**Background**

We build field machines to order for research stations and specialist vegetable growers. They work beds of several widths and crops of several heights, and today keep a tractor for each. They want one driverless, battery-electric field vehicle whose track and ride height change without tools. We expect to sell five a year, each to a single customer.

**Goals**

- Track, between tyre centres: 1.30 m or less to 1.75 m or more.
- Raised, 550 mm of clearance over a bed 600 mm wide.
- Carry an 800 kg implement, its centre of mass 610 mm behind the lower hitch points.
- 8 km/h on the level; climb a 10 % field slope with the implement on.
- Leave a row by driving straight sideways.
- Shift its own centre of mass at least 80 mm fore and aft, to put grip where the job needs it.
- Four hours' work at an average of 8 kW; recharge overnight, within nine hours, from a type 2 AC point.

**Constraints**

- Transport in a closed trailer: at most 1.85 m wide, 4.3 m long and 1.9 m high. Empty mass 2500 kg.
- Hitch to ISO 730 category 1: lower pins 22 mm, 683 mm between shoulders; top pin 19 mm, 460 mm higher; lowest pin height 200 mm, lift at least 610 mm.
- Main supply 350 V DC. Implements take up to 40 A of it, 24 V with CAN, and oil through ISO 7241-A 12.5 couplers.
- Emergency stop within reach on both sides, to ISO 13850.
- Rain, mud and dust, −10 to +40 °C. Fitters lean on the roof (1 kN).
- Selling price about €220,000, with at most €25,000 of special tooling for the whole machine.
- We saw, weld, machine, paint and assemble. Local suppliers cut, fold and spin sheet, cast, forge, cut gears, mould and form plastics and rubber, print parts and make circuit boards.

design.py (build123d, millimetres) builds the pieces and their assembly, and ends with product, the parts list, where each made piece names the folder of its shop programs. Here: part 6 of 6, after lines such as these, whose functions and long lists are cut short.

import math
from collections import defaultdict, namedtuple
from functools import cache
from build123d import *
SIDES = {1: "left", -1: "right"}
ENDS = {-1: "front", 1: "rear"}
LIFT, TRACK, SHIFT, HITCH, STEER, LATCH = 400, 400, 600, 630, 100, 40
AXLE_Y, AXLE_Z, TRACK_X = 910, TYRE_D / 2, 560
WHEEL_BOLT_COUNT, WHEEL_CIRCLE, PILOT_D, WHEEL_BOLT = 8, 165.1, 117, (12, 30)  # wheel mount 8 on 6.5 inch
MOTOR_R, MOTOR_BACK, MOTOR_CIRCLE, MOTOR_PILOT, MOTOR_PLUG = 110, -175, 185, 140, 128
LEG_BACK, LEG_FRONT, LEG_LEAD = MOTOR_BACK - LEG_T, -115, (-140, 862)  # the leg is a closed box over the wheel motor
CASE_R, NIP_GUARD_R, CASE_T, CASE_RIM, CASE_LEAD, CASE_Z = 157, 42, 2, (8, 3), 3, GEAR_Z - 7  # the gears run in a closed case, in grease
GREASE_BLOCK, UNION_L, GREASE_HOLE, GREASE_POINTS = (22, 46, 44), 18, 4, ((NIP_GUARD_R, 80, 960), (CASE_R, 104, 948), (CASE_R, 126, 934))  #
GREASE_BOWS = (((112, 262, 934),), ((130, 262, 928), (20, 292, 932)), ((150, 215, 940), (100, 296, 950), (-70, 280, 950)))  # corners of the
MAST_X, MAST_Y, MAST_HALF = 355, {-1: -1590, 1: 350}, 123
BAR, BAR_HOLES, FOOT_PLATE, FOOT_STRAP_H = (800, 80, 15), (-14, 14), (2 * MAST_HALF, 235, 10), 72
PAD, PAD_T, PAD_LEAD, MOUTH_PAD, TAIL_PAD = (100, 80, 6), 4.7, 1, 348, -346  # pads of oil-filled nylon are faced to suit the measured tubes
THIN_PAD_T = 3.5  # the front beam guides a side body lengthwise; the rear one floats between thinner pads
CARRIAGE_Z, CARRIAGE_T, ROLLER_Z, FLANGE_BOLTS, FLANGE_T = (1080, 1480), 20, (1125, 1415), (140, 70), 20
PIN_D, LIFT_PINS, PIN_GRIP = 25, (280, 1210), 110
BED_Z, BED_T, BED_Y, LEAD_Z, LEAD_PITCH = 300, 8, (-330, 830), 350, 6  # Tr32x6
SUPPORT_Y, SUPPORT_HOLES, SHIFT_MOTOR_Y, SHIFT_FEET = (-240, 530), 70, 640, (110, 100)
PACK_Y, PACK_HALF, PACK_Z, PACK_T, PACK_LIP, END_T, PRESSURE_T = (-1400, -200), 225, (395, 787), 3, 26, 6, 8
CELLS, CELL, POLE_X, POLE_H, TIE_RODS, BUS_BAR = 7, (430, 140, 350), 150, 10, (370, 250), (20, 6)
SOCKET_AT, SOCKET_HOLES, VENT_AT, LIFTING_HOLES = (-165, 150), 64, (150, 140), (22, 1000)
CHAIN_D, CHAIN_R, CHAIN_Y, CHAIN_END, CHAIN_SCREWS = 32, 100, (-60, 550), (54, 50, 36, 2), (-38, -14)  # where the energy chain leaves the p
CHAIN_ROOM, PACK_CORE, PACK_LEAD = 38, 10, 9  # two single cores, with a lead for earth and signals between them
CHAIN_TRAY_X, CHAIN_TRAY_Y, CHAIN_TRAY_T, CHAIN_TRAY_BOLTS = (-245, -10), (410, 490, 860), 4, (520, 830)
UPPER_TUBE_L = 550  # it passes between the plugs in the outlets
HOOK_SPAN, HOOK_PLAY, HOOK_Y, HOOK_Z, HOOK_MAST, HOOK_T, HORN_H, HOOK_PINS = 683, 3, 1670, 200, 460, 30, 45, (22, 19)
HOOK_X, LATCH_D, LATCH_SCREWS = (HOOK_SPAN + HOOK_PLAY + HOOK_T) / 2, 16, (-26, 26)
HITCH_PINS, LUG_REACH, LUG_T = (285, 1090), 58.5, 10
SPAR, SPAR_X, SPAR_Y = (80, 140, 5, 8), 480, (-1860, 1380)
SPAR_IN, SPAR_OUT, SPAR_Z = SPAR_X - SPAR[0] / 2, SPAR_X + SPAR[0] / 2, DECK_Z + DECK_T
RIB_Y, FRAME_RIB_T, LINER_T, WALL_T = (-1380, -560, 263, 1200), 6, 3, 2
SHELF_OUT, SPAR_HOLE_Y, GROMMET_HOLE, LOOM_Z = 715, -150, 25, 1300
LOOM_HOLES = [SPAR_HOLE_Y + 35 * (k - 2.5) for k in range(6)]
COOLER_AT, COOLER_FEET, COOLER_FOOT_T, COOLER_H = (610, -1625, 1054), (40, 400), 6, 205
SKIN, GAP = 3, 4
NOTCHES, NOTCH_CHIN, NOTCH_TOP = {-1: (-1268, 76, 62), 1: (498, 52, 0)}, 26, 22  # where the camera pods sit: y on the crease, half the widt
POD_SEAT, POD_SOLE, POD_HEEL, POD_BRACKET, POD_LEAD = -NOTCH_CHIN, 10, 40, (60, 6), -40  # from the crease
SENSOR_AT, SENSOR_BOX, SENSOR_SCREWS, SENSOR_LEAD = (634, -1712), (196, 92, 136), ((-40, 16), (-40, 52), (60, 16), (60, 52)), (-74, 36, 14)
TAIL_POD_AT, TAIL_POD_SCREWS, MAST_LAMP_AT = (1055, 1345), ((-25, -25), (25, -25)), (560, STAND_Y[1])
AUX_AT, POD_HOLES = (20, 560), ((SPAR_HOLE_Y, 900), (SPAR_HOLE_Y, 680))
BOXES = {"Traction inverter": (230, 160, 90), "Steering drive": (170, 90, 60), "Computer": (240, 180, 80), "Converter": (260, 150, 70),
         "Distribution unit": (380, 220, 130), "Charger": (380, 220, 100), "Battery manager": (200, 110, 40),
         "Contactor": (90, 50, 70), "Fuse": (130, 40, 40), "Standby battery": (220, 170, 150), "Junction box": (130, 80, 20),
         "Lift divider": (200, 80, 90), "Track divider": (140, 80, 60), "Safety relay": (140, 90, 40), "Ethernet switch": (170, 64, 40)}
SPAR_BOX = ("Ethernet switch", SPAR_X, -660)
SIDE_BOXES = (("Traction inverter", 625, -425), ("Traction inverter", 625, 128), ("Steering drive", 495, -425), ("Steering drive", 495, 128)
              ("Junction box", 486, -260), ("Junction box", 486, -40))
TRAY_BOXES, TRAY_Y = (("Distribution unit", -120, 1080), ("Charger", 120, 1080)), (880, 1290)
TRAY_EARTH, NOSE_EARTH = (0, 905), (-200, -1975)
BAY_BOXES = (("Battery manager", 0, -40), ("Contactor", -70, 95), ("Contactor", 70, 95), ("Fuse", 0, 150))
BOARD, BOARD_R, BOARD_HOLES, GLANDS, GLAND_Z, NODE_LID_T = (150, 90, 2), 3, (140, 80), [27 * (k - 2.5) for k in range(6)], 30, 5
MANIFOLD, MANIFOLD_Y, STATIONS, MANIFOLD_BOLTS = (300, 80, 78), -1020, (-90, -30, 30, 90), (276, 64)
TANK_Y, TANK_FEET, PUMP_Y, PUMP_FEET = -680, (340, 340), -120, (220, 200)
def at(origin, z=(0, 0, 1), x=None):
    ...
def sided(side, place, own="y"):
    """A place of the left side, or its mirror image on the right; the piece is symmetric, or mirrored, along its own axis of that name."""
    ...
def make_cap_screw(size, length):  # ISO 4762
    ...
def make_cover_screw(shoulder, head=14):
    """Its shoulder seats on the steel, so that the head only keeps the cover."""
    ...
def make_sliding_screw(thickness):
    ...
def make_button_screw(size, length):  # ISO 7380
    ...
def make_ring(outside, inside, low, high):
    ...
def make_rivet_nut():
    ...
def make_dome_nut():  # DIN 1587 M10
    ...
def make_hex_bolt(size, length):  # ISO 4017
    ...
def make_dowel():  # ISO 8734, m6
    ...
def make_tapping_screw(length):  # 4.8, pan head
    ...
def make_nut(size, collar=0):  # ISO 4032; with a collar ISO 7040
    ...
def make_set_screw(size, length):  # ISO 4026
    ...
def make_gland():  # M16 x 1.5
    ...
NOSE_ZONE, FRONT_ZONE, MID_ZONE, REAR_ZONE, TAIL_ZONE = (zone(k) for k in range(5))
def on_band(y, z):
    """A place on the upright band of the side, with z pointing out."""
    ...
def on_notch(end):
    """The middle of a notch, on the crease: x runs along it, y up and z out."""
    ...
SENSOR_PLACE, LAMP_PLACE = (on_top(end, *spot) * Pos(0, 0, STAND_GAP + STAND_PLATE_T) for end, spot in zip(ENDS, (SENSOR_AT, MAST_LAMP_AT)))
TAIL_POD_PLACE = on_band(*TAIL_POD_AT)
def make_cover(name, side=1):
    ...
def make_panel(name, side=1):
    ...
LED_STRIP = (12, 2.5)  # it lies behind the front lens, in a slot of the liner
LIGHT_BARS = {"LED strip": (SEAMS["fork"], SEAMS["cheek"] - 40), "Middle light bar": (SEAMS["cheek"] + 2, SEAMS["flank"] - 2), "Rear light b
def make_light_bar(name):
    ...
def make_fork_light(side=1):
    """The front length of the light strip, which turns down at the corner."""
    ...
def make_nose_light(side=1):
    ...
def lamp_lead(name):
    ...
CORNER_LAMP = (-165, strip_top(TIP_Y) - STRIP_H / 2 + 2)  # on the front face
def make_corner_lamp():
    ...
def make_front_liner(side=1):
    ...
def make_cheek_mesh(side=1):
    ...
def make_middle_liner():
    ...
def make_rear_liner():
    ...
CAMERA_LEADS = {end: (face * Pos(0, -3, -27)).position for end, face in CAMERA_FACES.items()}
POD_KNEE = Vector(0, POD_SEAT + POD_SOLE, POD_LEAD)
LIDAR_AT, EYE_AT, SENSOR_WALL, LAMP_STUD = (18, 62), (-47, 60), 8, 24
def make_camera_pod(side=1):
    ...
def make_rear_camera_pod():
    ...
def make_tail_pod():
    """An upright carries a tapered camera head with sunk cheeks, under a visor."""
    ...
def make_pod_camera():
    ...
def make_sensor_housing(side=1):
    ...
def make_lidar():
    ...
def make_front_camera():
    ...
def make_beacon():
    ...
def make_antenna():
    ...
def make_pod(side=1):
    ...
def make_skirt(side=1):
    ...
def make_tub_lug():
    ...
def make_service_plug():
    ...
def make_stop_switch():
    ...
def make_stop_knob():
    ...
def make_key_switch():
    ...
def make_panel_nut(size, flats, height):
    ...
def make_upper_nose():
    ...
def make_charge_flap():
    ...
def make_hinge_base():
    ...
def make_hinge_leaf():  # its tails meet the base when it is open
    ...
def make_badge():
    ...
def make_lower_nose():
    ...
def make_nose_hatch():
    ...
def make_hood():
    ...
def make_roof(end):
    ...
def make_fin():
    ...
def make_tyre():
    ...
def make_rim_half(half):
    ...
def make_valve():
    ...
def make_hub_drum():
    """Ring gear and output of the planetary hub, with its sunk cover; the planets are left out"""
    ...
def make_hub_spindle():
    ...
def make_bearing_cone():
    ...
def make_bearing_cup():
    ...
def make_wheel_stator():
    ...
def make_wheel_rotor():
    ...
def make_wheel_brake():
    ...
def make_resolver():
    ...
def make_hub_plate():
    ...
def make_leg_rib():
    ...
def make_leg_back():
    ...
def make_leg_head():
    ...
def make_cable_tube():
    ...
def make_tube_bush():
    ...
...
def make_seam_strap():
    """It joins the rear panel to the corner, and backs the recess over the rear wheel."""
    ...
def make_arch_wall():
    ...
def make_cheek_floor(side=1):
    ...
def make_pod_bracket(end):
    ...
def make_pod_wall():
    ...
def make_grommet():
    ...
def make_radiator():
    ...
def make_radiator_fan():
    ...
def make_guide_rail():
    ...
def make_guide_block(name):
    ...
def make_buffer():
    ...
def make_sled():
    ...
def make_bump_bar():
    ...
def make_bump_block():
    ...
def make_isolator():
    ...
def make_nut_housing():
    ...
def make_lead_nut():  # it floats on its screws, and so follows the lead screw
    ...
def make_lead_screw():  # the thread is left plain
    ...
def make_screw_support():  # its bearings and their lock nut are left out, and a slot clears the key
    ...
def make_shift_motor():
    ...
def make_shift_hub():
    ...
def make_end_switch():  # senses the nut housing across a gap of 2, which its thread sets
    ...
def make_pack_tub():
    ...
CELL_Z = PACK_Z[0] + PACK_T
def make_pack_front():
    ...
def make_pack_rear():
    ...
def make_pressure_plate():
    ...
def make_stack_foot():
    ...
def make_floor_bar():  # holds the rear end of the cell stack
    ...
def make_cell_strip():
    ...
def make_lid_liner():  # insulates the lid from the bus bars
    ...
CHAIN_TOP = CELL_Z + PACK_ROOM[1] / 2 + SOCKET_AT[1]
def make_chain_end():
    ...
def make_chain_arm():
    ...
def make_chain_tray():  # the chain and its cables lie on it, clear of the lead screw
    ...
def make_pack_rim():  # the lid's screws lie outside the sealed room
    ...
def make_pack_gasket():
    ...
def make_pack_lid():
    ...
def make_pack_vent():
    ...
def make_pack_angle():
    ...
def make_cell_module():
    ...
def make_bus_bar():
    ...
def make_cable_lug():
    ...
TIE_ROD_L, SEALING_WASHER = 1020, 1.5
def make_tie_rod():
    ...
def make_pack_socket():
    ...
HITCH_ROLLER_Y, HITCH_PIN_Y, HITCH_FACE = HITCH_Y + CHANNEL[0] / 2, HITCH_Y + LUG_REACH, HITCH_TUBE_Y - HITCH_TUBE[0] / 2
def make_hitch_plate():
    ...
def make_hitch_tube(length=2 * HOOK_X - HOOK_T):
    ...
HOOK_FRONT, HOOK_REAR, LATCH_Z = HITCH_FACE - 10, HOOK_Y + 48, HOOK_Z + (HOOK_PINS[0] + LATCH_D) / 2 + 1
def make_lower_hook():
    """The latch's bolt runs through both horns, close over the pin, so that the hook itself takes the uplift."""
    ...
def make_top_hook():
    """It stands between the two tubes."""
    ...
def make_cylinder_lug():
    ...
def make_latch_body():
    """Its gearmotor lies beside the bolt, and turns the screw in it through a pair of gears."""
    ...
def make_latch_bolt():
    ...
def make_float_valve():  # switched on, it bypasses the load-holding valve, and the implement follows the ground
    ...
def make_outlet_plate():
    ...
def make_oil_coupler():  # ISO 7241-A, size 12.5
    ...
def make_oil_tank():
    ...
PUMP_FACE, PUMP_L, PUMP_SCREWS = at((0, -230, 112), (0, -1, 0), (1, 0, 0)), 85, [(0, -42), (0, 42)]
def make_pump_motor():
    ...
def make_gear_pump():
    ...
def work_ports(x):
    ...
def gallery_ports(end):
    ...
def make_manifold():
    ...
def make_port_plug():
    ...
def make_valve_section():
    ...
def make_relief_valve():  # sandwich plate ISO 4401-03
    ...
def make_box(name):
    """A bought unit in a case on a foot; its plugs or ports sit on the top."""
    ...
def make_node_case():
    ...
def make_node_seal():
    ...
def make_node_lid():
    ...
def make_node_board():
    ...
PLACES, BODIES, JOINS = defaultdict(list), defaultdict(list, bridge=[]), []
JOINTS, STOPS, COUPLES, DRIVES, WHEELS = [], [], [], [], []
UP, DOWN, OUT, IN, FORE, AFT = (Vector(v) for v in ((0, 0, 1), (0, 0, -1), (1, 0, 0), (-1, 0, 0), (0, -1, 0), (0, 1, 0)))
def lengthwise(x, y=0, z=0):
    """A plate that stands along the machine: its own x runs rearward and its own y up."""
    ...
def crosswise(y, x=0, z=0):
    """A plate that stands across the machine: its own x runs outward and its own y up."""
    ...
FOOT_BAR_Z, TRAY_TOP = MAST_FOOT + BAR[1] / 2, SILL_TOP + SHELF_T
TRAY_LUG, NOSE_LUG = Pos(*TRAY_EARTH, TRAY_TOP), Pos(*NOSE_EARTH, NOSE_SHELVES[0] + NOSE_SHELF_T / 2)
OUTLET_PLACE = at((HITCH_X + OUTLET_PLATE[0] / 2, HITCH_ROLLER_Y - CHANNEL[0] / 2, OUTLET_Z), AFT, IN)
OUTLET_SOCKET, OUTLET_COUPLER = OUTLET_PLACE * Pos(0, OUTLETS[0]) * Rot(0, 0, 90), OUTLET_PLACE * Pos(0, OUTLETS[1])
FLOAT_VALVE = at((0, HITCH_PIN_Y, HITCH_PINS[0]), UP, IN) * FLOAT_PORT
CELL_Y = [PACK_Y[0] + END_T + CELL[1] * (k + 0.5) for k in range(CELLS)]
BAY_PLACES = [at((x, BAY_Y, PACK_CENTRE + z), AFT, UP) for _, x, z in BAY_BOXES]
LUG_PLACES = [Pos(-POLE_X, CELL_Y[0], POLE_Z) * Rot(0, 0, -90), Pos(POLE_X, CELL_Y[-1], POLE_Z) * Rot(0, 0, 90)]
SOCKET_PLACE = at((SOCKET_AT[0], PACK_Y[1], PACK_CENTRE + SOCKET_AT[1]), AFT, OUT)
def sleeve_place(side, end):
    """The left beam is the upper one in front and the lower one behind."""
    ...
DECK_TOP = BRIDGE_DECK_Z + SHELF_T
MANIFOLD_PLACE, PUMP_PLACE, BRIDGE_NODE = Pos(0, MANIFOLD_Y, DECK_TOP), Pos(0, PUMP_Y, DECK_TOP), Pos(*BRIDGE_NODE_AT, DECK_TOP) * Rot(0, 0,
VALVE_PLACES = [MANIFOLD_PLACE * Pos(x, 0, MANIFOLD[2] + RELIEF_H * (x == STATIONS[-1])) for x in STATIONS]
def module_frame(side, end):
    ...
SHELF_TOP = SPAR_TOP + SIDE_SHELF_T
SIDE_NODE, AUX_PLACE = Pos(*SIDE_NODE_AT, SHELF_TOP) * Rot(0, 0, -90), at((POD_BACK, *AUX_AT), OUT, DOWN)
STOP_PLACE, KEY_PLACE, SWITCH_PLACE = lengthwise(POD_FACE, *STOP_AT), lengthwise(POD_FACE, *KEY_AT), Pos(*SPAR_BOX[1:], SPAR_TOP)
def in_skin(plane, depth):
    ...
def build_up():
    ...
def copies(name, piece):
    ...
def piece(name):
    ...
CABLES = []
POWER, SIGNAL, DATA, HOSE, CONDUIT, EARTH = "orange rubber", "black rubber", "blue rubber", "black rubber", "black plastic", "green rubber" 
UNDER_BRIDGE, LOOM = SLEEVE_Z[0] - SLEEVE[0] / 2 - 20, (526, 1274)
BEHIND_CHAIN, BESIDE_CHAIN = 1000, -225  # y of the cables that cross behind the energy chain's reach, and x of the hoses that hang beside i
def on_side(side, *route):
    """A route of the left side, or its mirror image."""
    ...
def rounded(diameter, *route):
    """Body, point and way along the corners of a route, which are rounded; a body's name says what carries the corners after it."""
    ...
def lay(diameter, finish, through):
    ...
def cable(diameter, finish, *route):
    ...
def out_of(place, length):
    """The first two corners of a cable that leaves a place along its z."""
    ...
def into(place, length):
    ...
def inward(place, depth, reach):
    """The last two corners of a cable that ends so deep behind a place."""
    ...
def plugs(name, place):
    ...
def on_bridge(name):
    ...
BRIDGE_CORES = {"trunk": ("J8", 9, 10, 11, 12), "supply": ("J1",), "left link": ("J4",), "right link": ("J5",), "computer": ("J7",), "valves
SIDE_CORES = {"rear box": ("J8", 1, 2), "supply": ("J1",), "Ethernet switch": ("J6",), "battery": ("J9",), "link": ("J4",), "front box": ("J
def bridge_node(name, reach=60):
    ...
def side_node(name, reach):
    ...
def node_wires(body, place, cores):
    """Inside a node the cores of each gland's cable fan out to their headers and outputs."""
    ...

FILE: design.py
def pack_wiring():
    manager, minus, plus, fuse = (plugs(name, place) for (name, _, _), place in zip(BAY_BOXES, BAY_PLACES))
    lugs, socket, over = [place * at((0, 36, 6.5), AFT) for place in LUG_PLACES], SOCKET_PLACE * Pos(0, 0, -24) * Rot(0, 180, 0), PACK_Z[1] - 4
    cable(10, POWER, "battery", *out_of(lugs[0], 90), (-60, -1100, over), (-110, -500, over), (-110, -275, over), *into(fuse[0], 80))
    cable(10, POWER, "battery", *out_of(fuse[1], 100), *into(plus[1], 70))
    cable(10, POWER, "battery", *out_of(lugs[1], 90), (-60, -440, over), (-150, -370, over), (-150, -280, over - 30), *into(minus[0], 44))
    for pole, x in ((plus[0], -10), (minus[1], 10)):
        cable(10, POWER, "battery", *out_of(pole, 28), *into(socket * Pos(x, 0, 0), 28))
    for place, x in zip(BAY_PLACES[1:3], (7, -7)):
        cable(3, SIGNAL, "battery", *out_of(place * at((-BOXES["Contactor"][1] / 2 + 2, 0, 40), IN), 15), (place * Pos(-38, 0, 125)).position, *into(socket * Pos(x, -13, 0), 25))
    cable(4, SIGNAL, "battery", *out_of(manager[2], 90), *into(socket * Pos(0, -13, 0), 25))
    cable(4, SIGNAL, "battery", *out_of(manager[1], 40), (130, -314, 560), (130, -314, over), (100, CELL_Y[-1] + 30, over), (100, CELL_Y[-1] + 30, CELL_Z + CELL[2]))


def energy_chain(tap):
    """It carries the pack's cables side by side, and rolls off onto the tray as the pack slides back."""
    low, back, turn = CHAIN_TOP - 2 * CHAIN_R, CHAIN_Y[1] + 5, CHAIN_Y[1] - CHAIN_END[1]
    loop = lambda x: [("battery", (x, CHAIN_Y[0], CHAIN_TOP), AFT), ("centre", (x, back, CHAIN_TOP), AFT), ("centre", (x, back + CHAIN_R, low + CHAIN_R), DOWN), ("centre", (x, CHAIN_Y[1], low), FORE)]
    lay(CHAIN_D, CONDUIT, loop(SOCKET_AT[0]))
    for aside, diameter, finish in ((-PACK_CORE, PACK_CORE, POWER), (0, PACK_LEAD, SIGNAL), (PACK_CORE, PACK_CORE, POWER)):
        x, lane, pole = SOCKET_AT[0] + aside, CHAIN_TRAY_X[1] - 15 - aside, tap * Pos(-aside / 2, PACK_CORE / 2 - abs(aside))
        onward = rounded(diameter, "centre", (lane, turn, low), (lane, CHAIN_TRAY_Y[2] - 60, low), (lane, 1000, CHAIN_TOP), *into(pole, 200 - abs(aside)))
        lay(diameter, finish, [("battery", (SOCKET_PLACE * Pos(0, 0, 40)).position + OUT * aside, AFT), *loop(x), ("centre", (x, turn, low), FORE),
                               ("centre", ((x + lane) / 2, turn - (lane - x) / 2, low), OUT), *onward])


def centre_wiring():
    taps, charger = (plugs(name, Pos(x, y, TRAY_TOP)) for name, x, y in TRAY_BOXES)
    (converter,), (computer,), (relay,), (coils, strokes) = (on_bridge(name) for name in ("Converter", "Computer", "Safety relay", "Junction box"))
    window = PUMP_Y - 200

    def up_to_bridge(tap, x):
        start = out_of(tap, 130)
        return ["centre", *start, (x, BEHIND_CHAIN, start[1].Z), (x, 800, start[1].Z), "bridge", (x, 560, UNDER_BRIDGE), (x, 200, UNDER_BRIDGE)]

    energy_chain(taps[14])
    cable(5, SIGNAL, "centre", *out_of(taps[16], 50), *into(charger[3], 80))
    cable(10, POWER, "centre", *out_of(taps[15], 90), *into(charger[0], 90))
    cable(12, POWER, "centre", (INLET_AT[0], INLET_AT[1] + 30, 988), (INLET_AT[0], -1800, 988), (-205, -1800, 350), (-205, 868, 350), (215, 868, 350), (215, 868, 590), (110, 1000, 590), *into(charger[1], 70))
    tail = at((0, 22, 3.7), AFT)
    cable(5, EARTH, "centre", *out_of(NOSE_LUG * tail, 50), (NOSE_EARTH[0], NOSE_EARTH[1] + 72, 1040), (INLET_AT[0], -1960, 1040), (INLET_AT[0], INLET_AT[1] + 25, 1040))
    cable(5, EARTH, "centre", *out_of(TRAY_LUG * tail, 25), (0, TRAY_EARTH[1] + 47, 570), *into(charger[2], 50))
    cable(10, POWER, "centre", (0, SHIFT_MOTOR_Y + 170, LEAD_Z + 38), (0, SHIFT_MOTOR_Y + 170, 640), (0, 1180, 640), *into(taps[13], 90))
    cable(5, SIGNAL, "centre", (0, SHIFT_MOTOR_Y + 195, LEAD_Z + 38), (0, SHIFT_MOTOR_Y + 195, 620), (0, 1100, 620), *into(taps[7], 70))
    for (x, y), tap, lane in zip(END_SWITCHES, taps[11:13], (100, 106)):
        cable(4, SIGNAL, "centre", (x, y, BED_Z - 32), (x, y, 250), (lane, y, 250), (lane, y, 335), (lane, 850, 335), (lane, 850, 585), (0, 1180, 585), *into(tap, 35))
    cable(4, SIGNAL, "centre", (0, HITCH_PIN_Y - PORT_AT[1], HITCH_PINS[0] + PORT_AT[2] + 22), (0, 1345, HITCH_PINS[0] + PORT_AT[2] + 22), (0, 1345, 610), *into(taps[10], 60))
    cable(4, SIGNAL, "centre", *out_of(FLOAT_VALVE * at((18, 0, 32), OUT), 60), (56, 1345, 490), (56, 1345, 650), *into(taps[17], 100))
    for side, size, finish, tap in zip(SIDES, (14, 9), (POWER, SIGNAL), taps[18:]):
        cable(size, finish, "centre", *out_of(tap, 340), *on_side(side, (OUTLET_PLACE.position.X, 1270, 1040), *inward(OUTLET_SOCKET, 24, 145)))
    for side in SIDES:
        latch = at((side * HOOK_X, HOOK_FRONT - 50, LATCH_Z + 17))
        cable(5, SIGNAL, "hitch", *out_of(latch, 160), (side * HOOK_X, 1560, 400), (side * 110, 1560, 400), (side * 110, 1560, 1020), (side * 110, 1480, 1020), (side * 110, 1480, 440),
              "centre", (side * 110, 1340, 440), (side * 110, 1340, 760), *into(taps[8 + (side > 0)], 210))
        for end, tap, y in zip(ENDS, taps[5:7] if side > 0 else taps[1::-1], LOOM_HOLES[1::3]):
            x, inverter = side * (75 + 15 * end), plugs("Traction inverter", Pos(*SIDE_BOXES[end > 0][1:], SHELF_TOP))[1]
            cable(14, POWER, *up_to_bridge(tap, x), (x, y, UNDER_BRIDGE), *on_side(side, *track_loop(side, y), (500, y, LOOM_Z), (625, y + 30 * end, 1345), *into(inverter, 75)))
        inside, gland = bridge_node(f"{SIDES[side]} link", 55)
        feeds = ([*out_of(converter[1 if side > 0 else 0], 60), *on_side(side, (215, 91 + 14 * side, 1497), (272, 30, 1440), (272, -40, 1400))],
                 [inside, gland, gland + UP * 100, *on_side(side, (60, -1180, 1478), (272, -1160, 1470), (272, -1060, 1385), (272, -500, 1385))])
        for route, y, name, lead in zip(feeds, LOOM_HOLES[3:1:-1], ("supply", "link"), (-60, -300)):
            inside, gland = side_node(name, 50)
            cable(9, SIGNAL, "bridge", *route, *on_side(side, (272, lead, UNDER_BRIDGE), *track_loop(side, y), (gland.X - 30, y, LOOM_Z), gland + UP * 60, gland, inside))
        front, rear = LOOM_HOLES[0], LOOM_HOLES[-1]
        from_computer = lambda plug, x: ["bridge", *out_of(plug, 50), *on_side(side, (220, -1200, 1495), (x, -1150, 1445), (x, -1080, 1396), (x, -540, 1396), (x, -350, UNDER_BRIDGE))]
        cable(7, DATA, *from_computer(computer[4 if side > 0 else 1], 284),
              *on_side(side, *track_loop(side, front), (470, front, LOOM_Z), (490, -330, 1352), (490, -600, 1352), *into(plugs(SPAR_BOX[0], SWITCH_PLACE)[6], 110)))
        cable(6, SIGNAL, "bridge", *out_of(relay[side > 0], 28), (60 + 8 * side, window, 1433), (60 + 8 * side, window, UNDER_BRIDGE + 25),
              *on_side(side, (200, rear - 4, UNDER_BRIDGE), *track_loop(side, rear - 4), (460, rear - 4, LOOM_Z), (460, -115, 1268), (SPAR_X - 4, SPAR_HOLE_Y + 3, 1268),
                       *into_pod(-4, 3, POD_HOLES[0][1]), *inward(STOP_PLACE, 55, 115)))
        if side > 0:
            cable(7, DATA, *from_computer(computer[3], 293), (293, -280, UNDER_BRIDGE + 20), (240, rear + 4, UNDER_BRIDGE + 20), *track_loop(side, rear + 4), (480, rear + 4, LOOM_Z), (550, 30, 1352),
                  (550, 440, 1352), *inward(LAMP_PLACE, LAMP_STUD, 150))
    cable(12, POWER, *up_to_bridge(taps[4], 30), (90, window + 150, UNDER_BRIDGE + 40), (90, window - 20, UNDER_BRIDGE + 40), (90, window - 20, 1577), *into(PUMP_PLACE * crosswise(-110, 40, 226), 50))
    cable(10, POWER, *up_to_bridge(taps[2], -46), (-46, 100, UNDER_BRIDGE + 40), (-110, window + 150, UNDER_BRIDGE + 40), (-110, window, UNDER_BRIDGE + 40), (-110, window, 1504), (-110, 60, 1504), *into(converter[3], 65))
    cable(9, SIGNAL, *up_to_bridge(taps[3], 0), (0, -1450, 1300), (0, -1450, DECK_TOP + GLAND_Z), (0, -1400, DECK_TOP + GLAND_Z), *bridge_node("trunk")[::-1])
    inside, gland = bridge_node("supply")
    cable(9, SIGNAL, "bridge", *out_of(converter[2], 83), (-190, 0, 1518), (-190, -1130, 1518), (-10, -1150, 1500), gland + UP * 100, gland, inside)
    inside, gland = bridge_node("computer")
    cable(8, SIGNAL, "bridge", inside, gland, gland + UP * 110, *into(computer[0], 45))
    inside, gland = bridge_node("safety relay")
    cable(7, SIGNAL, "bridge", inside, gland, gland + DOWN * 70, (20, window - 130, 1311), (80, window - 35, 1311), (80, window - 35, 1414), (130, window - 35, 1414), *into(relay[2], 36))
    cable(5, SIGNAL, "bridge", *out_of(computer[2], 80), (-175, -1110, 1533), (-175, -330, 1545), *into(PUMP_PLACE * crosswise(-110, -40, 226), 50))
    inside, gland = bridge_node("valves")
    cable(9, SIGNAL, "bridge", inside, gland, gland + AFT * 45 + UP * 60, *into(coils.pop(0), 60))
    for place in VALVE_PLACES:
        for y in (-70, 70):
            plug = place * (lengthwise(-9, y, 54) * Rot(180, 0, 0) if place is VALVE_PLACES[-1] else Pos(0, y, 62))
            cable(4, SIGNAL, "bridge", *out_of(coils.pop(), 135), *into(plug, 27))
    cable(6, SIGNAL, "bridge", *out_of(strokes.pop(0), 100), *into(computer[5], 40))
    for end, mast in MAST_Y.items():
        for side in SIDES:
            level, x = sleeve_place(side, end).position.Z + 36, side * (TRACK_BASE - FLANGE_T / 2)
            for last in ([(side * 312, -1112, 1455), (side * 312, mast - end * 240, 1455), (side * 312, mast - end * 240, LIFT_PINS[1] - PORT_AT[2]), (side * 302, mast - end * 140, LIFT_PINS[1] - PORT_AT[2]),
                          (side * 302, mast - end * 24, LIFT_PINS[1] - PORT_AT[2])],
                         [(x, -1112, 1462), (x, mast - end * 300, 1462), (x, mast - end * 150, level), (x, mast - end * (FLANGE_BOLTS[0] / 2 + 10), level)]):
                cable(4, SIGNAL, "bridge", *out_of(strokes.pop(), 38), *[(0, -1140, 1423)] * (last[0][0] < 0), *last)
    node_wires("bridge", BRIDGE_NODE, BRIDGE_CORES.values())


def track_loop(side, y):
    """It hangs between the bridge and the side body, and straightens as the track widens."""
    return [(305, y, UNDER_BRIDGE), (305, y, 960), f"{SIDES[side]} side", (400, y, 960), (400, y, LOOM_Z)]


def into_pod(x, y, z):
    """Down through the spar, so far off the middle of its hole, and out through the pod's wall at z."""
    return [(SPAR_X + x, SPAR_HOLE_Y + y, z + x), (590, SPAR_HOLE_Y + y, z + x)]


def hoses():
    tank, pump = Pos(0, TANK_Y, DECK_TOP), PUMP_PLACE * PUMP_FACE
    feed, drain = (MANIFOLD_PLACE * port for port in gallery_ports(1))
    (lift,), tracks = on_bridge("Lift divider"), dict(zip(SIDES, on_bridge("Track divider")))
    cable(20, HOSE, "bridge", (tank * Pos(0, 180, 112)).position, (pump * Pos(0, 0, PUMP_L)).position)
    cable(14, HOSE, "bridge", *out_of(pump * at((42, 0, 45), OUT), 190), (236, MANIFOLD_Y + 200, 1463), *into(feed, 86))
    cable(14, HOSE, "bridge", *out_of(drain, 66), (216, TANK_Y - 60, DECK_TOP + 90), (155, TANK_Y - 60, DECK_TOP + 90))
    for k, way in enumerate((-1, 1)):
        port = lambda station, reach: out_of(MANIFOLD_PLACE * work_ports(STATIONS[station])[k], reach)
        start, x = port(1, 78), -205 + 7 * way
        cable(10, HOSE, "bridge", *start, (x, start[1].Y, 1435), (x, -560, 1520), *into(lift[k], 65))
        for side in SIDES:
            start, x = port(0 if side > 0 else 2, 62 if side > 0 else 106), -side * (256 + 6 * way)
            cable(10, HOSE, "bridge", *start, (x, start[1].Y, 1409), (x, -380, 1409), (-side * 235, -270, 1490), *into(tracks[side][2 + k], 65))
            for end, mast in MAST_Y.items():
                start, block_z, drop = out_of(lift[2 + 4 * (end > 0) + 2 * (side < 0) + k], 68), LIFT_PINS[1] - PORT_AT[2] + 15 * way * end, mast - end * (215 - 15 * way * end)
                lane, across = 1400 + 9 * way + 18 * (end > 0), -470 + 6 * way + 12 * end
                over = [(-105, start[1].Y - 25, 1520), (-90, across, 1425), (200, across, 1425), (295, across, lane)] if side > 0 else [(-232, start[1].Y + 80 * end, 1515), (-240, start[1].Y + 150 * end, 1440), (-295, start[1].Y + 240 * end, lane)]
                cable(10, HOSE, "bridge", *start, *over, (side * 295, drop, lane), (side * 295, drop, block_z), (side * 295, mast - end * 24, block_z))
                start, level, x = out_of(tracks[side][2 + 2 * end + k], 65), sleeve_place(side, end).position.Z + 15 * way, side * (TRACK_BASE - FLANGE_T / 2)
                cable(10, HOSE, "bridge", *start, (-side * 235, start[1].Y + 80 * end, 1465), (x, start[1].Y + 150 * end, 1430 + 9 * way), (x, mast - end * 250, 1430 + 9 * way),
                      (x, mast - end * 150, level), (x, mast - end * (FLANGE_BOLTS[0] / 2 + 10), level))
        start, x = port(3, 94), 150 + 10 * way
        cable(12, HOSE, "bridge", *start, (276, start[1].Y, 1370), (282, start[1].Y + 120, 1364 + 6 * way), (282, -40 + 10 * way, 1364 + 6 * way), (282, 100 + 10 * way, UNDER_BRIDGE), (x, 260, UNDER_BRIDGE), (x, 560, UNDER_BRIDGE),
              "centre", (x, 800, 700), (12 * way, 1320, 700), (12 * way, 1320, HITCH_PINS[0] + PORT_AT[2]), (12 * way, HITCH_PIN_Y - PORT_AT[1], HITCH_PINS[0] + PORT_AT[2]))
        start = out_of(MANIFOLD_PLACE * gallery_ports(-1)[k], 133 - 7 * way)
        lane, bight = start[1].X, BESIDE_CHAIN + 10 * way
        cable(12, HOSE, "bridge", *start, (lane, start[1].Y + 140, 1364), (lane, -40, 1364), (lane, 100, UNDER_BRIDGE), (bight, 260, UNDER_BRIDGE), (bight, 560, UNDER_BRIDGE),
              "centre", (bight, 800, 800), (x - 300, 1290 + 10 * way, 800), *on_side(-way, (OUTLET_PLACE.position.X, 1330, 980), *inward(OUTLET_COUPLER, 24, 83)))


def grease_hoses(side, end):
    """From the distributor, in a bow round the pinion, to each union."""
    frame = module_frame(side, end)
    for outlet, bow, union in zip(GREASE_OUTLETS, GREASE_BOWS, UNIONS):
        route = [*out_of(GREASE_PLACE * outlet * Pos(0, 0, UNION_L), 30), *bow, *into(union * Pos(0, 0, UNION_L), 40)]
        cable(8, HOSE, f"{SIDES[side]} side", *((frame * Pos(point)).position for point in route))


def side_wiring(side):
    run = lambda diameter, finish, *route: cable(diameter, finish, f"{SIDES[side]} side", *on_side(side, *route))
    sockets = {end: plugs(name, Pos(x, y, SHELF_TOP)) for end, (name, x, y) in zip(ENDS, SIDE_BOXES[4:])}
    *ports, _, _, feed = plugs(SPAR_BOX[0], SWITCH_PLACE)

    def branch(diameter, y, *route):
        """From the next socket of the nearer junction box, along the loom to y."""
        free = sockets[-1 if y < SPAR_HOLE_Y else 1]
        row, column = divmod(len(free) - 1, 3)
        start, x, z = free.pop().position, LOOM[0] + 6 * column, LOOM[1] + 6 * row
        run(diameter, SIGNAL, start, (start.X, start.Y, z), (x, start.Y + math.copysign(30, y - start.Y), z), (x, y, z), *route)

    def network(y, *route):
        """The same from the next port of the Ethernet switch."""
        row, column = divmod(len(ports) - 1, 3)
        start, x, z = ports.pop().position, LOOM[0] + 6 * column, LOOM[1] + 18 + 6 * row
        run(4.5, DATA, start, (start.X, start.Y, z), (x, start.Y + math.copysign(30, y - start.Y), z), (x, y, z), *route)

    for end in ENDS:
        inverter, servo = (plugs(name, Pos(x, y, SHELF_TOP)) for name, x, y in SIDE_BOXES[end > 0:4:2])
        axis, motor = Vector(TRACK_X, end * AXLE_Y), Vector(TRACK_X + SERVO_XY[0] - 22, end * AXLE_Y + side * SERVO_XY[1], SPAR_Z + 309)
        tube, leg = axis + OUT * 5, axis + OUT * LEG_LEAD[0]
        run(14, CONDUIT, *out_of(inverter[3], 70), (600, 385 if end > 0 else -500, 1338), (532, end * 620, 1345), (532, end * 800, 1345), tube + UP * 1345, tube + UP * 1100,
            f"{ENDS[end]} {SIDES[side]} leg", tube + UP * LEG_LEAD[1], leg + UP * LEG_LEAD[1], leg + UP * (AXLE_Z + MOTOR_PLUG + 18))
        run(8, POWER, *out_of(inverter[0], 50), *into(servo[2], 78))
        run(9, POWER, *out_of(servo[1], 87), (530, servo[1].position.Y + end * 70, motor.Z), (530, motor.Y, motor.Z), motor)
        inside, outside = side_node(f"{ENDS[end]} box", 45)
        run(9, SIGNAL, inside, outside, outside + UP * 50, *into(sockets[end].pop(6 if end < 0 else 0), 46))
        branch(5, servo[0].position.Y - end * 60, *into(servo[0], 42))
        branch(5, inverter[2].position.Y - end * 50, (560, inverter[2].position.Y - end * 30, 1322), *into(inverter[2], 50))
        branch(5, axis.Y - end * 50, axis + Vector(33, 0, 1200), axis + Vector(33, 0, SPAR_Z + 24))
    branch(4, -1800, *inward(in_skin(NOSE_ZONE, SKIN + LINER_T) * Pos(*CORNER_LAMP), 10, 55))
    network(900, *((TAIL_POD_PLACE * Pos(*p)).position for p in ((0, 20, -70), (0, 15, -14), (0, 16, 8), (0, 95, 4), (0, 95, 26), (0, 92, 78))))
    for name in LIGHT_BARS:
        branch(4, min(lamp_lead(name)[0], 880), *inward(on_band(*lamp_lead(name)), SKIN + LED_STRIP[1] * (name == "LED strip"), 50))
    for end, (y, _, _) in NOTCHES.items():
        network(y, *((on_notch(end) * Pos(*p)).position for p in ((0, POD_SEAT - 45, POD_LEAD), POD_KNEE, CAMERA_LEADS[end])))
    for way, end in ((1, ((-72, 36, 30), (-24, 36, 30))), (-1, ((-79, 36, 62), (-68, 36, 62)))):
        network(-1640, *((SENSOR_PLACE * Pos(*p)).position for p in ((SENSOR_LEAD[0] + 2.5 * way, SENSOR_LEAD[1], -50), *end)))
    if side < 0:
        branch(4, MAST_LAMP_AT[1], *inward(LAMP_PLACE, LAMP_STUD, 80))
    branch(6, -1500, (COOLER_AT[0] - 43, -1530, 1280), (COOLER_AT[0] - 43, -1530, COOLER_AT[2] + 195))
    inside, outside = side_node("Ethernet switch", 42)
    run(7, SIGNAL, inside, outside, outside + UP * 114, (outside.X, -580, outside.Z + 114), *into(feed, 70))
    run(7, SIGNAL, *side_node("battery", 40), (SPAR_X, SPAR_HOLE_Y - 4.5, SHELF_TOP + GLAND_Z), *into_pod(0, -4.5, POD_HOLES[1][1]), (724, SPAR_HOLE_Y + 40, POD_HOLES[1][1]),
        *into(plugs("Standby battery", AUX_PLACE)[0], 36))
    if side > 0:
        inside, outside = side_node("key switch", 50)
        run(5, SIGNAL, inside, outside, outside + UP * 60, (545, -125, 1258), (SPAR_X + 4, SPAR_HOLE_Y + 3, 1258), *into_pod(4, 3, POD_HOLES[0][1]), *inward(KEY_PLACE, 55, 115))
    *cores, key = SIDE_CORES.values()
    node_wires(f"{SIDES[side]} side", sided(side, SIDE_NODE, "x"), cores[::side] + [key] * (side > 0))
    front, rear = (y for _, _, y in SIDE_BOXES[:2])
    reach, core = BOXES["Traction inverter"][0] / 2 - 20, COOLER_AT[1] + 186
    for z, last in ((1215, [(660, front - 190, 1215), (660, front - reach, 1215)]), (1240, [(660, front - 190, 1300), (708, front + 100, 1300), (708, rear - 200, 1300), (680, rear - 160, 1236), (680, rear - reach, 1236)])):
        run(14, HOSE, (615, core, z), (615, core + 110, z), (682, -1190, z), (682, -690, z), *last)
    run(14, HOSE, (590, front + reach, 1236), (590, rear - reach, 1236))


def wiring():
    pack_wiring()
    centre_wiring()
    hoses()
    for side in SIDES:
        side_wiring(side)
        for end in ENDS:
            grease_hoses(side, end)
    return CABLES


if __name__ == "__main__":
    order = build_up()
    assembly = Compound(children=[
        *copies("Sill", make_sill()),  # Sill
        *copies("Cross tube", make_cross_tube()),  # Cross tube
        *copies("Keel web", make_keel_web()),  # Keel web
        *copies("Keel", make_keel()),  # Keel
        *copies("Drive bed", make_drive_bed()),  # Drive bed
        *copies("Tray", make_tray()),  # Tray
        *copies("Stop plate", make_stop_plate()),  # Stop plate
        *copies("Foot plate", make_foot_plate()),  # Foot plate
        *copies("Foot strap", make_foot_plate(FOOT_STRAP_H)),  # Foot strap
        *copies("Fin lug", make_fin_lug()),  # Fin lug
        *copies("Lashing lug", make_lashing_lug()),  # Lashing lug
        *copies("Outlet plate", make_outlet_plate()),  # Outlet plate
        *copies("Mast channel", make_mast_channel()),  # Mast channel
        *copies("Welded tie bar", make_tie_bar(False)),  # Welded tie bar
        *copies("Bolted tie bar", make_tie_bar()),  # Bolted tie bar
        *copies("Stay", make_stay()),  # Stay
        *copies("Foot bar", make_foot_bar()),  # Foot bar
        *copies("Hitch channel", make_hitch_channel()),  # Hitch channel
        *copies("Cylinder lug", make_cylinder_lug()),  # Cylinder lug
        *copies("Mast guard", make_mast_guard()),  # Mast guard
        *copies("Rod guard", make_rod_guard()),  # Rod guard
        *copies("Roof rail", make_roof_rail()),  # Roof rail
        *copies("Nose plate", make_nose_plate()),  # Nose plate
        *copies("Nose shelf", make_nose_shelf()),  # Nose shelf
        *copies("Hood stay", make_hood_stay()),  # Hood stay
        *copies("Fin post", make_fin_post()),  # Fin post
        *copies("Sleeve", make_sleeve()),  # Sleeve
        *copies("Carriage plate", make_carriage_plate()),  # Carriage plate
        *copies("Lift lug", make_lift_lug()),  # Lift lug
        *copies("Bridge tube", make_bridge_tube()),  # Bridge tube
        *copies("Bridge deck", make_bridge_deck()),  # Bridge deck
        *copies("Beam", make_beam()),  # Beam
        *copies("Beam block", make_beam_block()),  # Beam block
        *copies("Spar", make_spar()),  # Spar
        *copies("Steering plate", make_steering_plate()),  # Steering plate
        *copies("Steering gusset", make_steering_gusset()),  # Steering gusset
        *copies("Post", make_post()),  # Post
        *copies("Post gusset", make_post_gusset()),  # Post gusset
        *copies("Post back", make_post_back()),  # Post back
        *copies("Bulkhead", make_bulkhead()),  # Bulkhead
        *copies("Front rib", make_rib(RIB_Y[0])),  # Front rib
        *copies("Middle rib", make_rib(RIB_Y[1])),  # Middle rib
        *copies("Rear rib", make_rib(RIB_Y[3])),  # Rear rib
        *copies("Side shelf", make_side_shelf()),  # Side shelf
        *copies("Cooler shelf", make_cooler_shelf()),  # Cooler shelf
        *copies("Pod wall", make_pod_wall()),  # Pod wall
        *copies("Inner wall", make_inner_wall()),  # Inner wall
        *copies("Front ledge", make_ledge(-1)),  # Front ledge
        *copies("Rear ledge", make_ledge(1)),  # Rear ledge
        *copies("Sensor stand", make_stand(-1)),  # Sensor stand
        *copies("Lamp stand", make_stand(1)),  # Lamp stand
        *copies("Sensor plate", make_sensor_plate()),  # Sensor plate
        *copies("Lamp plate", make_lamp_plate()),  # Lamp plate
        *copies("Seam strap", make_seam_strap()),  # Seam strap
        *copies("Left front liner", make_front_liner(1)),  # Left front liner
        *copies("Right front liner", make_front_liner(-1)),  # Right front liner
        *copies("Middle liner", make_middle_liner()),  # Middle liner
        *copies("Rear liner", make_rear_liner()),  # Rear liner
        *copies("Leg head", make_leg_head()),  # Leg head
        *copies("Cable tube", make_cable_tube()),  # Cable tube
        *copies("Hub plate", make_hub_plate()),  # Hub plate
        *copies("Leg rib", make_leg_rib()),  # Leg rib
        *copies("Leg back", make_leg_back()),  # Leg back
        *copies("Sled", make_sled()),  # Sled
        *copies("Bump bar", make_bump_bar()),  # Bump bar
        *copies("Bump block", make_bump_block()),  # Bump block
        *copies("Nut housing", make_nut_housing()),  # Nut housing
        *copies("Pack tub", make_pack_tub()),  # Pack tub
        *copies("Pack front", make_pack_front()),  # Pack front
        *copies("Pack rear", make_pack_rear()),  # Pack rear
        *copies("Pack angle", make_pack_angle()),  # Pack angle
        *copies("Pressure plate", make_pressure_plate()),  # Pressure plate
        *copies("Stack foot", make_stack_foot()),  # Stack foot
        *copies("Floor bar", make_floor_bar()),  # Floor bar
        *copies("Cell strip", make_cell_strip()),  # Cell strip
        *copies("Lid liner", make_lid_liner()),  # Lid liner
        *copies("Chain arm", make_chain_arm()),  # Chain arm
        *copies("Chain tray", make_chain_tray()),  # Chain tray
        *copies("Pack lid", make_pack_lid()),  # Pack lid
        *copies("Hitch plate", make_hitch_plate()),  # Hitch plate
        *copies("Hitch tube", make_hitch_tube()),  # Hitch tube
        *copies("Upper hitch tube", make_hitch_tube(UPPER_TUBE_L)),  # Upper hitch tube
        *copies("Lower hook", make_lower_hook()),  # Lower hook
        *copies("Top hook", make_top_hook()),  # Top hook
        *copies("Pack rim", make_pack_rim()),  # Pack rim

        *copies("Nip guard", make_band(NIP_GUARD_R)),  # Nip guard
        *copies("Case band", make_band(CASE_R)),  # Case band
        *copies("Case floor", make_case_floor()),  # Case floor
        *copies("Case rim", make_case_rim()),  # Case rim
        *copies("Case lid", make_case_lid()),  # Case lid
        *copies("Case wiper", make_case_wiper()),  # Case wiper
        *copies("Steering shroud", make_steering_shroud()),  # Steering shroud
        *copies("Leg cowl", make_leg_cowl()),  # Leg cowl
        *copies("Cowl post", make_stud("Cowl post")),  # Cowl post
        *copies("Liner post", make_stud("Liner post")),  # Liner post
        *copies("Floor post", make_stud("Floor post")),  # Floor post
        *copies("Gear hub", make_gear_hub()),  # Gear hub
        *copies("End washer", make_end_washer()),  # End washer
        *copies("Inner rim", make_rim_half("inner")),  # Inner rim
        *copies("Outer rim", make_rim_half("outer")),  # Outer rim
        *copies("Ring gear", make_ring_gear()),  # Ring gear
        *copies("Pinion", make_pinion()),  # Pinion
        *copies("Short pin", make_pin()),  # Short pin
        *copies("Wear pad", make_wear_pad(PAD_T)),  # Wear pad
        *copies("Thin wear pad", make_wear_pad(THIN_PAD_T)),  # Thin wear pad
        *copies("Pack gasket", make_pack_gasket()),  # Pack gasket
        *copies("Bus bar", make_bus_bar()),  # Bus bar
        *copies("Manifold", make_manifold()),  # Manifold
        *copies("Node case", make_node_case()),  # Node case
        *copies("Node lid", make_node_lid()),  # Node lid
        *copies("Node board", make_node_board()),  # Node board
        *copies("Upper nose", make_upper_nose()),  # Upper nose
        *copies("Lower nose", make_lower_nose()),  # Lower nose
        *copies("Nose hatch", make_nose_hatch()),  # Nose hatch
        *copies("Hatch boss", make_stud("Hatch boss")),  # Hatch boss
        *copies("Hatch bar", make_hatch_bar()),  # Hatch bar
        *copies("Charge flap", make_charge_flap()),  # Charge flap
        *copies("Badge", make_badge()),  # Badge
        *copies("Hood", make_hood()),  # Hood
        *copies("Front roof", make_roof(-1)),  # Front roof
        *copies("Rear roof", make_roof(1)),  # Rear roof
        *copies("Fin", make_fin()),  # Fin
        *copies("Tail pod", make_tail_pod()),  # Tail pod
        *copies("Rear camera pod", make_rear_camera_pod()),  # Rear camera pod
        *copies("Front pod bracket", make_pod_bracket(-1)),  # Front pod bracket
        *copies("Rear pod bracket", make_pod_bracket(1)),  # Rear pod bracket
        *copies("Tub lug", make_tub_lug()),  # Tub lug
        *copies("Arch wall", make_arch_wall()),  # Arch wall
        *copies("Panel recess", make_recess("Panel recess")),  # Panel recess
        *copies("Cheek recess", make_recess("Cheek recess")),  # Cheek recess
        *copies("Left cheek", make_cover("Cheek", 1)),  # Left cheek
        *copies("Left front top", make_cover("Front top", 1)),  # Left front top
        *copies("Left middle top", make_cover("Middle top", 1)),  # Left middle top
        *copies("Left long top", make_cover("Long top", 1)),  # Left long top
        *copies("Left tail top", make_cover("Tail top", 1)),  # Left tail top
        *copies("Left rear cap", make_cover("Rear cap", 1)),  # Left rear cap
        *copies("Left rear corner", make_cover("Rear corner", 1)),  # Left rear corner
        *copies("Left side panel", make_panel("Side panel", 1)),  # Left side panel
        *copies("Left rear panel", make_panel("Rear panel", 1)),  # Left rear panel
        *copies("Left fork light", make_fork_light(1)),  # Left fork light
        *copies("Left nose light", make_nose_light(1)),  # Left nose light
        *copies("Left arch liner", make_cover("Arch liner", 1)),  # Left arch liner
        *copies("Left cheek floor", make_cheek_floor(1)),  # Left cheek floor
        *copies("Left cheek mesh", make_cheek_mesh(1)),  # Left cheek mesh
        *copies("Left pod", make_pod(1)),  # Left pod
        *copies("Left skirt", make_skirt(1)),  # Left skirt
        *copies("Left camera pod", make_camera_pod(1)),  # Left camera pod
        *copies("Left sensor housing", make_sensor_housing(1)),  # Left sensor housing
        *copies("Right cheek", make_cover("Cheek", -1)),  # Right cheek
        *copies("Right front top", make_cover("Front top", -1)),  # Right front top
        *copies("Right middle top", make_cover("Middle top", -1)),  # Right middle top
        *copies("Right long top", make_cover("Long top", -1)),  # Right long top
        *copies("Right tail top", make_cover("Tail top", -1)),  # Right tail top
        *copies("Right rear cap", make_cover("Rear cap", -1)),  # Right rear cap
        *copies("Right rear corner", make_cover("Rear corner", -1)),  # Right rear corner
        *copies("Right side panel", make_panel("Side panel", -1)),  # Right side panel
        *copies("Right rear panel", make_panel("Rear panel", -1)),  # Right rear panel
        *copies("Right fork light", make_fork_light(-1)),  # Right fork light
        *copies("Right nose light", make_nose_light(-1)),  # Right nose light
        *copies("Right arch liner", make_cover("Arch liner", -1)),  # Right arch liner
        *copies("Right cheek floor", make_cheek_floor(-1)),  # Right cheek floor
        *copies("Right cheek mesh", make_cheek_mesh(-1)),  # Right cheek mesh
        *copies("Right pod", make_pod(-1)),  # Right pod
        *copies("Right skirt", make_skirt(-1)),  # Right skirt
        *copies("Right camera pod", make_camera_pod(-1)),  # Right camera pod
        *copies("Right sensor housing", make_sensor_housing(-1)),  # Right sensor housing
        *copies("Tyre", make_tyre()),  # Tyre
        *copies("Hub drum", make_hub_drum()),  # Hub drum
        *copies("Hub spindle", make_hub_spindle()),  # Hub spindle
        *copies("Bearing cone", make_bearing_cone()),  # Bearing cone
        *copies("Bearing cup", make_bearing_cup()),  # Bearing cup
        *copies("Wheel stator", make_wheel_stator()),  # Wheel stator
        *copies("Wheel rotor", make_wheel_rotor()),  # Wheel rotor
        *copies("Wheel brake", make_wheel_brake()),  # Wheel brake
        *copies("Resolver", make_resolver()),  # Resolver
        *copies("Steering motor", make_steering_motor()),  # Steering motor
        *copies("Steering shaft", make_steering_shaft()),  # Steering shaft
        *copies("Encoder", make_encoder()),  # Encoder
        *copies("Encoder hub", make_encoder_hub()),  # Encoder hub
        *copies("Roller", make_roller("Roller")),  # Roller
        *copies("Floating roller", make_roller("Floating roller")),  # Floating roller
        *copies("Track barrel", make_track_barrel()),  # Track barrel
        *copies("Track rod", make_track_rod()),  # Track rod
        *copies("Guide rail", make_guide_rail()),  # Guide rail
        *copies("Guide block", make_guide_block("Guide block")),  # Guide block
        *copies("Floating block", make_guide_block("Floating block")),  # Floating block
        *copies("Chain end", make_chain_end()),  # Chain end
        *copies("Buffer", make_buffer()),  # Buffer
        *copies("Isolator", make_isolator()),  # Isolator
        *copies("Lead screw", make_lead_screw()),  # Lead screw
        *copies("Lead nut", make_lead_nut()),  # Lead nut
        *copies("Screw support", make_screw_support()),  # Screw support
        *copies("Shift motor", make_shift_motor()),  # Shift motor
        *copies("Shift hub", make_shift_hub()),  # Shift hub
        *copies("End switch", make_end_switch()),  # End switch
        *copies("Cell module", make_cell_module()),  # Cell module
        *copies("Cable lug", make_cable_lug()),  # Cable lug
        *copies("Tie rod", make_tie_rod()),  # Tie rod
        *copies("Pack socket", make_pack_socket()),  # Pack socket
        *copies("Charge inlet", make_charge_inlet()),  # Charge inlet
        *copies("Latch body", make_latch_body()),  # Latch body
        *copies("Latch bolt", make_latch_bolt()),  # Latch bolt
        *copies("Oil tank", make_oil_tank()),  # Oil tank
        *copies("Pump motor", make_pump_motor()),  # Pump motor
        *copies("Gear pump", make_gear_pump()),  # Gear pump
        *copies("Port plug", make_port_plug()),  # Port plug
        *copies("Radiator", make_radiator()),  # Radiator
        *copies("Radiator fan", make_radiator_fan()),  # Radiator fan
        *copies("Corner lamp", make_corner_lamp()),  # Corner lamp
        *copies("Pod camera", make_pod_camera()),  # Pod camera
        *copies("Lidar", make_lidar()),  # Lidar
        *copies("Front camera", make_front_camera()),  # Front camera
        *copies("Beacon", make_beacon()),  # Beacon
        *copies("Antenna", make_antenna()),  # Antenna
        *copies("Service plug", make_service_plug()),  # Service plug
        *copies("Grommet", make_grommet()),  # Grommet
        *copies("Stop switch", make_stop_switch()),  # Stop switch
        *copies("Stop knob", make_stop_knob()),  # Stop knob
        *copies("Key switch", make_key_switch()),  # Key switch
        *copies("Tyre valve", make_valve()),  # Tyre valve
        *copies("Slewing ring inner", make_slew_inner()),  # Slewing ring inner
        *copies("Slewing ring outer", make_slew_outer()),  # Slewing ring outer
        *copies("Valve", make_valve_section()),  # Valve
        *copies("Relief valve", make_relief_valve()),  # Relief valve
        *copies("Float valve", make_float_valve()),  # Float valve
        *copies("Oil coupler", make_oil_coupler()),  # Oil coupler
        *copies("Power outlet", make_pack_socket()),  # Power outlet
        *copies("Data outlet", make_pack_socket()),  # Data outlet
        *copies("Grease distributor", make_grease_distributor()),  # Grease distributor
        *copies("Hose union", make_hose_union()),  # Hose union
        *copies("Stop switch nut", make_panel_nut(22, 28, 6)),  # Stop switch nut
        *copies("End switch nut", make_panel_nut(12, 17, 4)),  # End switch nut
        *copies("Lift barrel", make_barrel("Lift")),  # Lift barrel
        *copies("Lift rod", make_piston_rod("Lift")),  # Lift rod
        *copies("Hitch barrel", make_barrel("Hitch")),  # Hitch barrel
        *copies("Hitch rod", make_piston_rod("Hitch")),  # Hitch rod
        *copies("Middle light bar", make_light_bar("Middle light bar")),  # Middle light bar
        *copies("LED strip", make_light_bar("LED strip")),  # LED strip
        *copies("Rear light bar", make_light_bar("Rear light bar")),  # Rear light bar
        *copies("Traction inverter", make_box("Traction inverter")),  # Traction inverter
        *copies("Steering drive", make_box("Steering drive")),  # Steering drive
        *copies("Computer", make_box("Computer")),  # Computer
        *copies("Converter", make_box("Converter")),  # Converter
        *copies("Distribution unit", make_box("Distribution unit")),  # Distribution unit
        *copies("Charger", make_box("Charger")),  # Charger
        *copies("Battery manager", make_box("Battery manager")),  # Battery manager
        *copies("Contactor", make_box("Contactor")),  # Contactor
        *copies("Fuse", make_box("Fuse")),  # Fuse
        *copies("Standby battery", make_box("Standby battery")),  # Standby battery
        *copies("Junction box", make_box("Junction box")),  # Junction box
        *copies("Safety relay", make_box("Safety relay")),  # Safety relay
        *copies("Ethernet switch", make_box("Ethernet switch")),  # Ethernet switch
        *copies("Lift divider", make_box("Lift divider")),  # Lift divider
        *copies("Track divider", make_box("Track divider")),  # Track divider
        *copies("Hinge base", make_hinge_base()),  # Hinge base
        *copies("Hinge leaf", make_hinge_leaf()),  # Hinge leaf
        *copies("Tube bush", make_tube_bush()),  # Tube bush
        *copies("Node seal", make_node_seal()),  # Node seal
        *copies("Pack vent", make_pack_vent()),  # Pack vent
        *copies("Earth lug", make_earth_lug()),  # Earth lug
        *copies("Rivet nut", make_rivet_nut()),  # Rivet nut
        *copies("Sealing washer", make_ring(18, 10.2, 0, SEALING_WASHER)),  # Sealing washer
        *copies("Screw M3x8", make_cap_screw(3, 8)),  # Screw M3x8
        *copies("Screw M4x12", make_cap_screw(4, 12)),  # Screw M4x12
        *copies("Screw M4x16", make_cap_screw(4, 16)),  # Screw M4x16
        *copies("Screw M5x10", make_cap_screw(5, 10)),  # Screw M5x10
        *copies("Screw M5x50", make_cap_screw(5, 50)),  # Screw M5x50
        *copies("Screw M5x55", make_cap_screw(5, 55)),  # Screw M5x55
        *copies("Screw M5x90", make_cap_screw(5, 90)),  # Screw M5x90
        *copies("Screw M6x10", make_cap_screw(6, 10)),  # Screw M6x10
        *copies("Screw M6x12", make_cap_screw(6, 12)),  # Screw M6x12
        *copies("Screw M6x16", make_cap_screw(6, 16)),  # Screw M6x16
        *copies("Screw M6x20", make_cap_screw(6, 20)),  # Screw M6x20
        *copies("Screw M6x30", make_cap_screw(6, 30)),  # Screw M6x30
        *copies("Screw M6x60", make_cap_screw(6, 60)),  # Screw M6x60
        *copies("Screw M8x16", make_cap_screw(8, 16)),  # Screw M8x16
        *copies("Screw M8x25", make_cap_screw(8, 25)),  # Screw M8x25
        *copies("Screw M8x40", make_cap_screw(8, 40)),  # Screw M8x40
        *copies("Screw M8x100", make_cap_screw(8, 100)),  # Screw M8x100
        *copies("Screw M10x25", make_cap_screw(10, 25)),  # Screw M10x25
        *copies("Screw M10x30", make_cap_screw(10, 30)),  # Screw M10x30
        *copies("Screw M10x40", make_cap_screw(10, 40)),  # Screw M10x40
        *copies("Screw M12x40", make_cap_screw(12, 40)),  # Screw M12x40
        *copies("Screw M12x55", make_cap_screw(12, 55)),  # Screw M12x55
        *copies("Screw M12x90", make_cap_screw(12, 90)),  # Screw M12x90
        *copies("Screw M16x40", make_cap_screw(16, 40)),  # Screw M16x40
        *copies("Screw M16x70", make_cap_screw(16, 70)),  # Screw M16x70
        *copies("Cover screw 3", make_cover_screw(3)),  # Cover screw 3
        *copies("Cover screw 4", make_cover_screw(4)),  # Cover screw 4
        *copies("Cover screw 5", make_cover_screw(5)),  # Cover screw 5
        *copies("Cover screw 30", make_cover_screw(30)),  # Cover screw 30
        *copies("Sliding screw 3", make_sliding_screw(3)),  # Sliding screw 3
        *copies("Sliding screw 4", make_sliding_screw(4)),  # Sliding screw 4
        *copies("Sliding screw 12", make_sliding_screw(12)),  # Sliding screw 12
        *copies("Bolt M10x16", make_hex_bolt(10, 16)),  # Bolt M10x16
        *copies("Bolt M10x20", make_hex_bolt(10, 20)),  # Bolt M10x20
        *copies("Bolt M6x16", make_hex_bolt(6, 16)),  # Bolt M6x16
        *copies("Wheel bolt", make_hex_bolt(*WHEEL_BOLT)),  # Wheel bolt
        *copies("Dowel", make_dowel()),  # Dowel
        *copies("Set screw M4x8", make_set_screw(4, 8)),  # Set screw M4x8
        *copies("Tapping screw", make_tapping_screw(16)),  # Tapping screw
        *copies("Flap screw", make_button_screw(4, 10)),  # Flap screw
        *copies("Pinion screw", make_button_screw(8, 20)),  # Pinion screw
        *copies("Grease nipple", make_grease_nipple()),  # Grease nipple
        *copies("Dome nut M10", make_dome_nut()),  # Dome nut M10
        *copies("Lock nut M6", make_nut(6, 1.8)),  # Lock nut M6
        *copies("Lock nut M8", make_nut(8, 2.4)),  # Lock nut M8
        *copies("Lock nut M10", make_nut(10, 3)),  # Lock nut M10
        *copies("Lock nut M12", make_nut(12, 3.6)),  # Lock nut M12
        *copies("Lock nut M16", make_nut(16, 4.8)),  # Lock nut M16
        *copies("Cable gland", make_gland()),  # Cable gland
    ])
    steering = [f"{end} {side} steering" for end in ENDS.values() for side in SIDES.values()]
    product = {
        "name": "Autonomous field robot with variable track and height", "yearly": 5,
        "pieces": {name: piece(name) for name in PLACES}, "bodies": BODIES, "joins": JOINS, "joints": JOINTS, "stops": STOPS, "couples": COUPLES, "drives": DRIVES,
        "tools": [{"on": "Lower hook-1", "at": [0, HOOK_Y, HOOK_Z], "payload_kg": 800}],
        "carries": [{"on": ["Lower hook-1", "Lower hook-2"], "newtons": 7850}],
        "rolls": {"along": [0, -1, 0], "wheels": WHEELS},
        # 350 V, 150 A, isolated from the frame: seven modules, fuse, two contactors, pack socket, distribution unit; the charger feeds it from the inlet.
        #   From there, each on its own fuse: four traction inverters (45 A peak, 10 mm2), each with a steering drive (10 A) behind it,
        #   the pump motor (20 A), the shift motor (5 A), the implement's outlet (50 A, behind a contactor and its interlock) and the converter.
        #   One cable from each inverter carries its wheel's phases, brake and resolver down the steering tube;
        #   one from each steering drive carries that motor's phases, brake and encoder.
        # Earth: the inlet's pin and the charger each have a lug on the frame; a core in each power cable bonds the pack, the bridge, the side bodies and the legs.
        # 24 V, 55 A, floating at 27.3 V: the converter's output bar joins the three nodes (J1, 15 A each); a standby battery lies on each side node (J9).
        #   The key switch (left node, J2) closes the main relay of all three nodes through the links (J4, J5); with the key off nothing draws current.
        #   Bridge node: computer (J7, 8 A); trunk (J8, 8 A) to the distribution unit, which passes it on to the battery manager, charger, shift motor, hitch bolts and data outlet;
        #   safety relay (J6, 10 A); outputs 1 to 8 valve coils, 9 and 10 contactors, 11 the hitch's float valve, 12 the enable input of the hitch bolts, 0.9 A each at most.
        #   Side nodes: front and rear junction box (J7, J8, 8 A each) for the drives' logic and brakes, steering encoders, lamps, beacon and cooler;
        #   Ethernet switch (J6); outputs 1 to 4 the drives' safe torque off, 5 the cooler's enable input, 20 mA each.
        # CAN, 250 kbit/s, ended in the side nodes: the computer, the three nodes, both links, the trunk and all four junction boxes of the side bodies carry it.
        #   The distribution unit reports the end switches, the bolts' sensors and the hitch's stroke. The computer's second bus has the pump and the other eight stroke sensors.
        # Ethernet: each side's switch powers its lidar and four cameras, and has a cable to the computer. The antenna's coax goes straight to the computer.
        # Stop: both contacts of each button have their own cable to the safety relay. Its two monitored contacts, in series, feed the bridge node's SAFE rail, and that feeds
        #   the side nodes' through the links. Either button so cuts all valves, both contactors and all eight drives' torque; all brakes then close.
        # Oil, 15 L/min at 160 bar: tank, pump with relief, manifold, four valves. The lift's and the two tracks' go through a flow divider each to their cylinders,
        #   the hitch's through its relief valve to its cylinder; all return through the filter. With its valve centred and the float valve on, both sides of that cylinder are open to the tank.
        #   The galleries run on to the implement's pressure and return couplers. Coolant: radiator, front inverter, rear inverter and back, on each side.
        "cables": wiring(),
        "order": order,
        "show": [{"move": {"roll": 900, "left track": TRACK, "right track": TRACK}, "light": True, "seconds": 1.5},
                 {"move": {"lift": LIFT, "hitch": HITCH, "battery shift": SHIFT}, "seconds": 1.2},
                 {"move": dict.fromkeys(steering, 90), "seconds": 1},
                 {"move": dict.fromkeys(steering, 0), "seconds": 1},
                 {"move": {"lift": 0, "hitch": 0, "battery shift": 0}, "seconds": 1},
                 {"move": {"left latch": LATCH, "right latch": LATCH, "charge flap": 90}, "seconds": 0.6}],
        "spec": {"grams": 2500000, "volts": 350}}
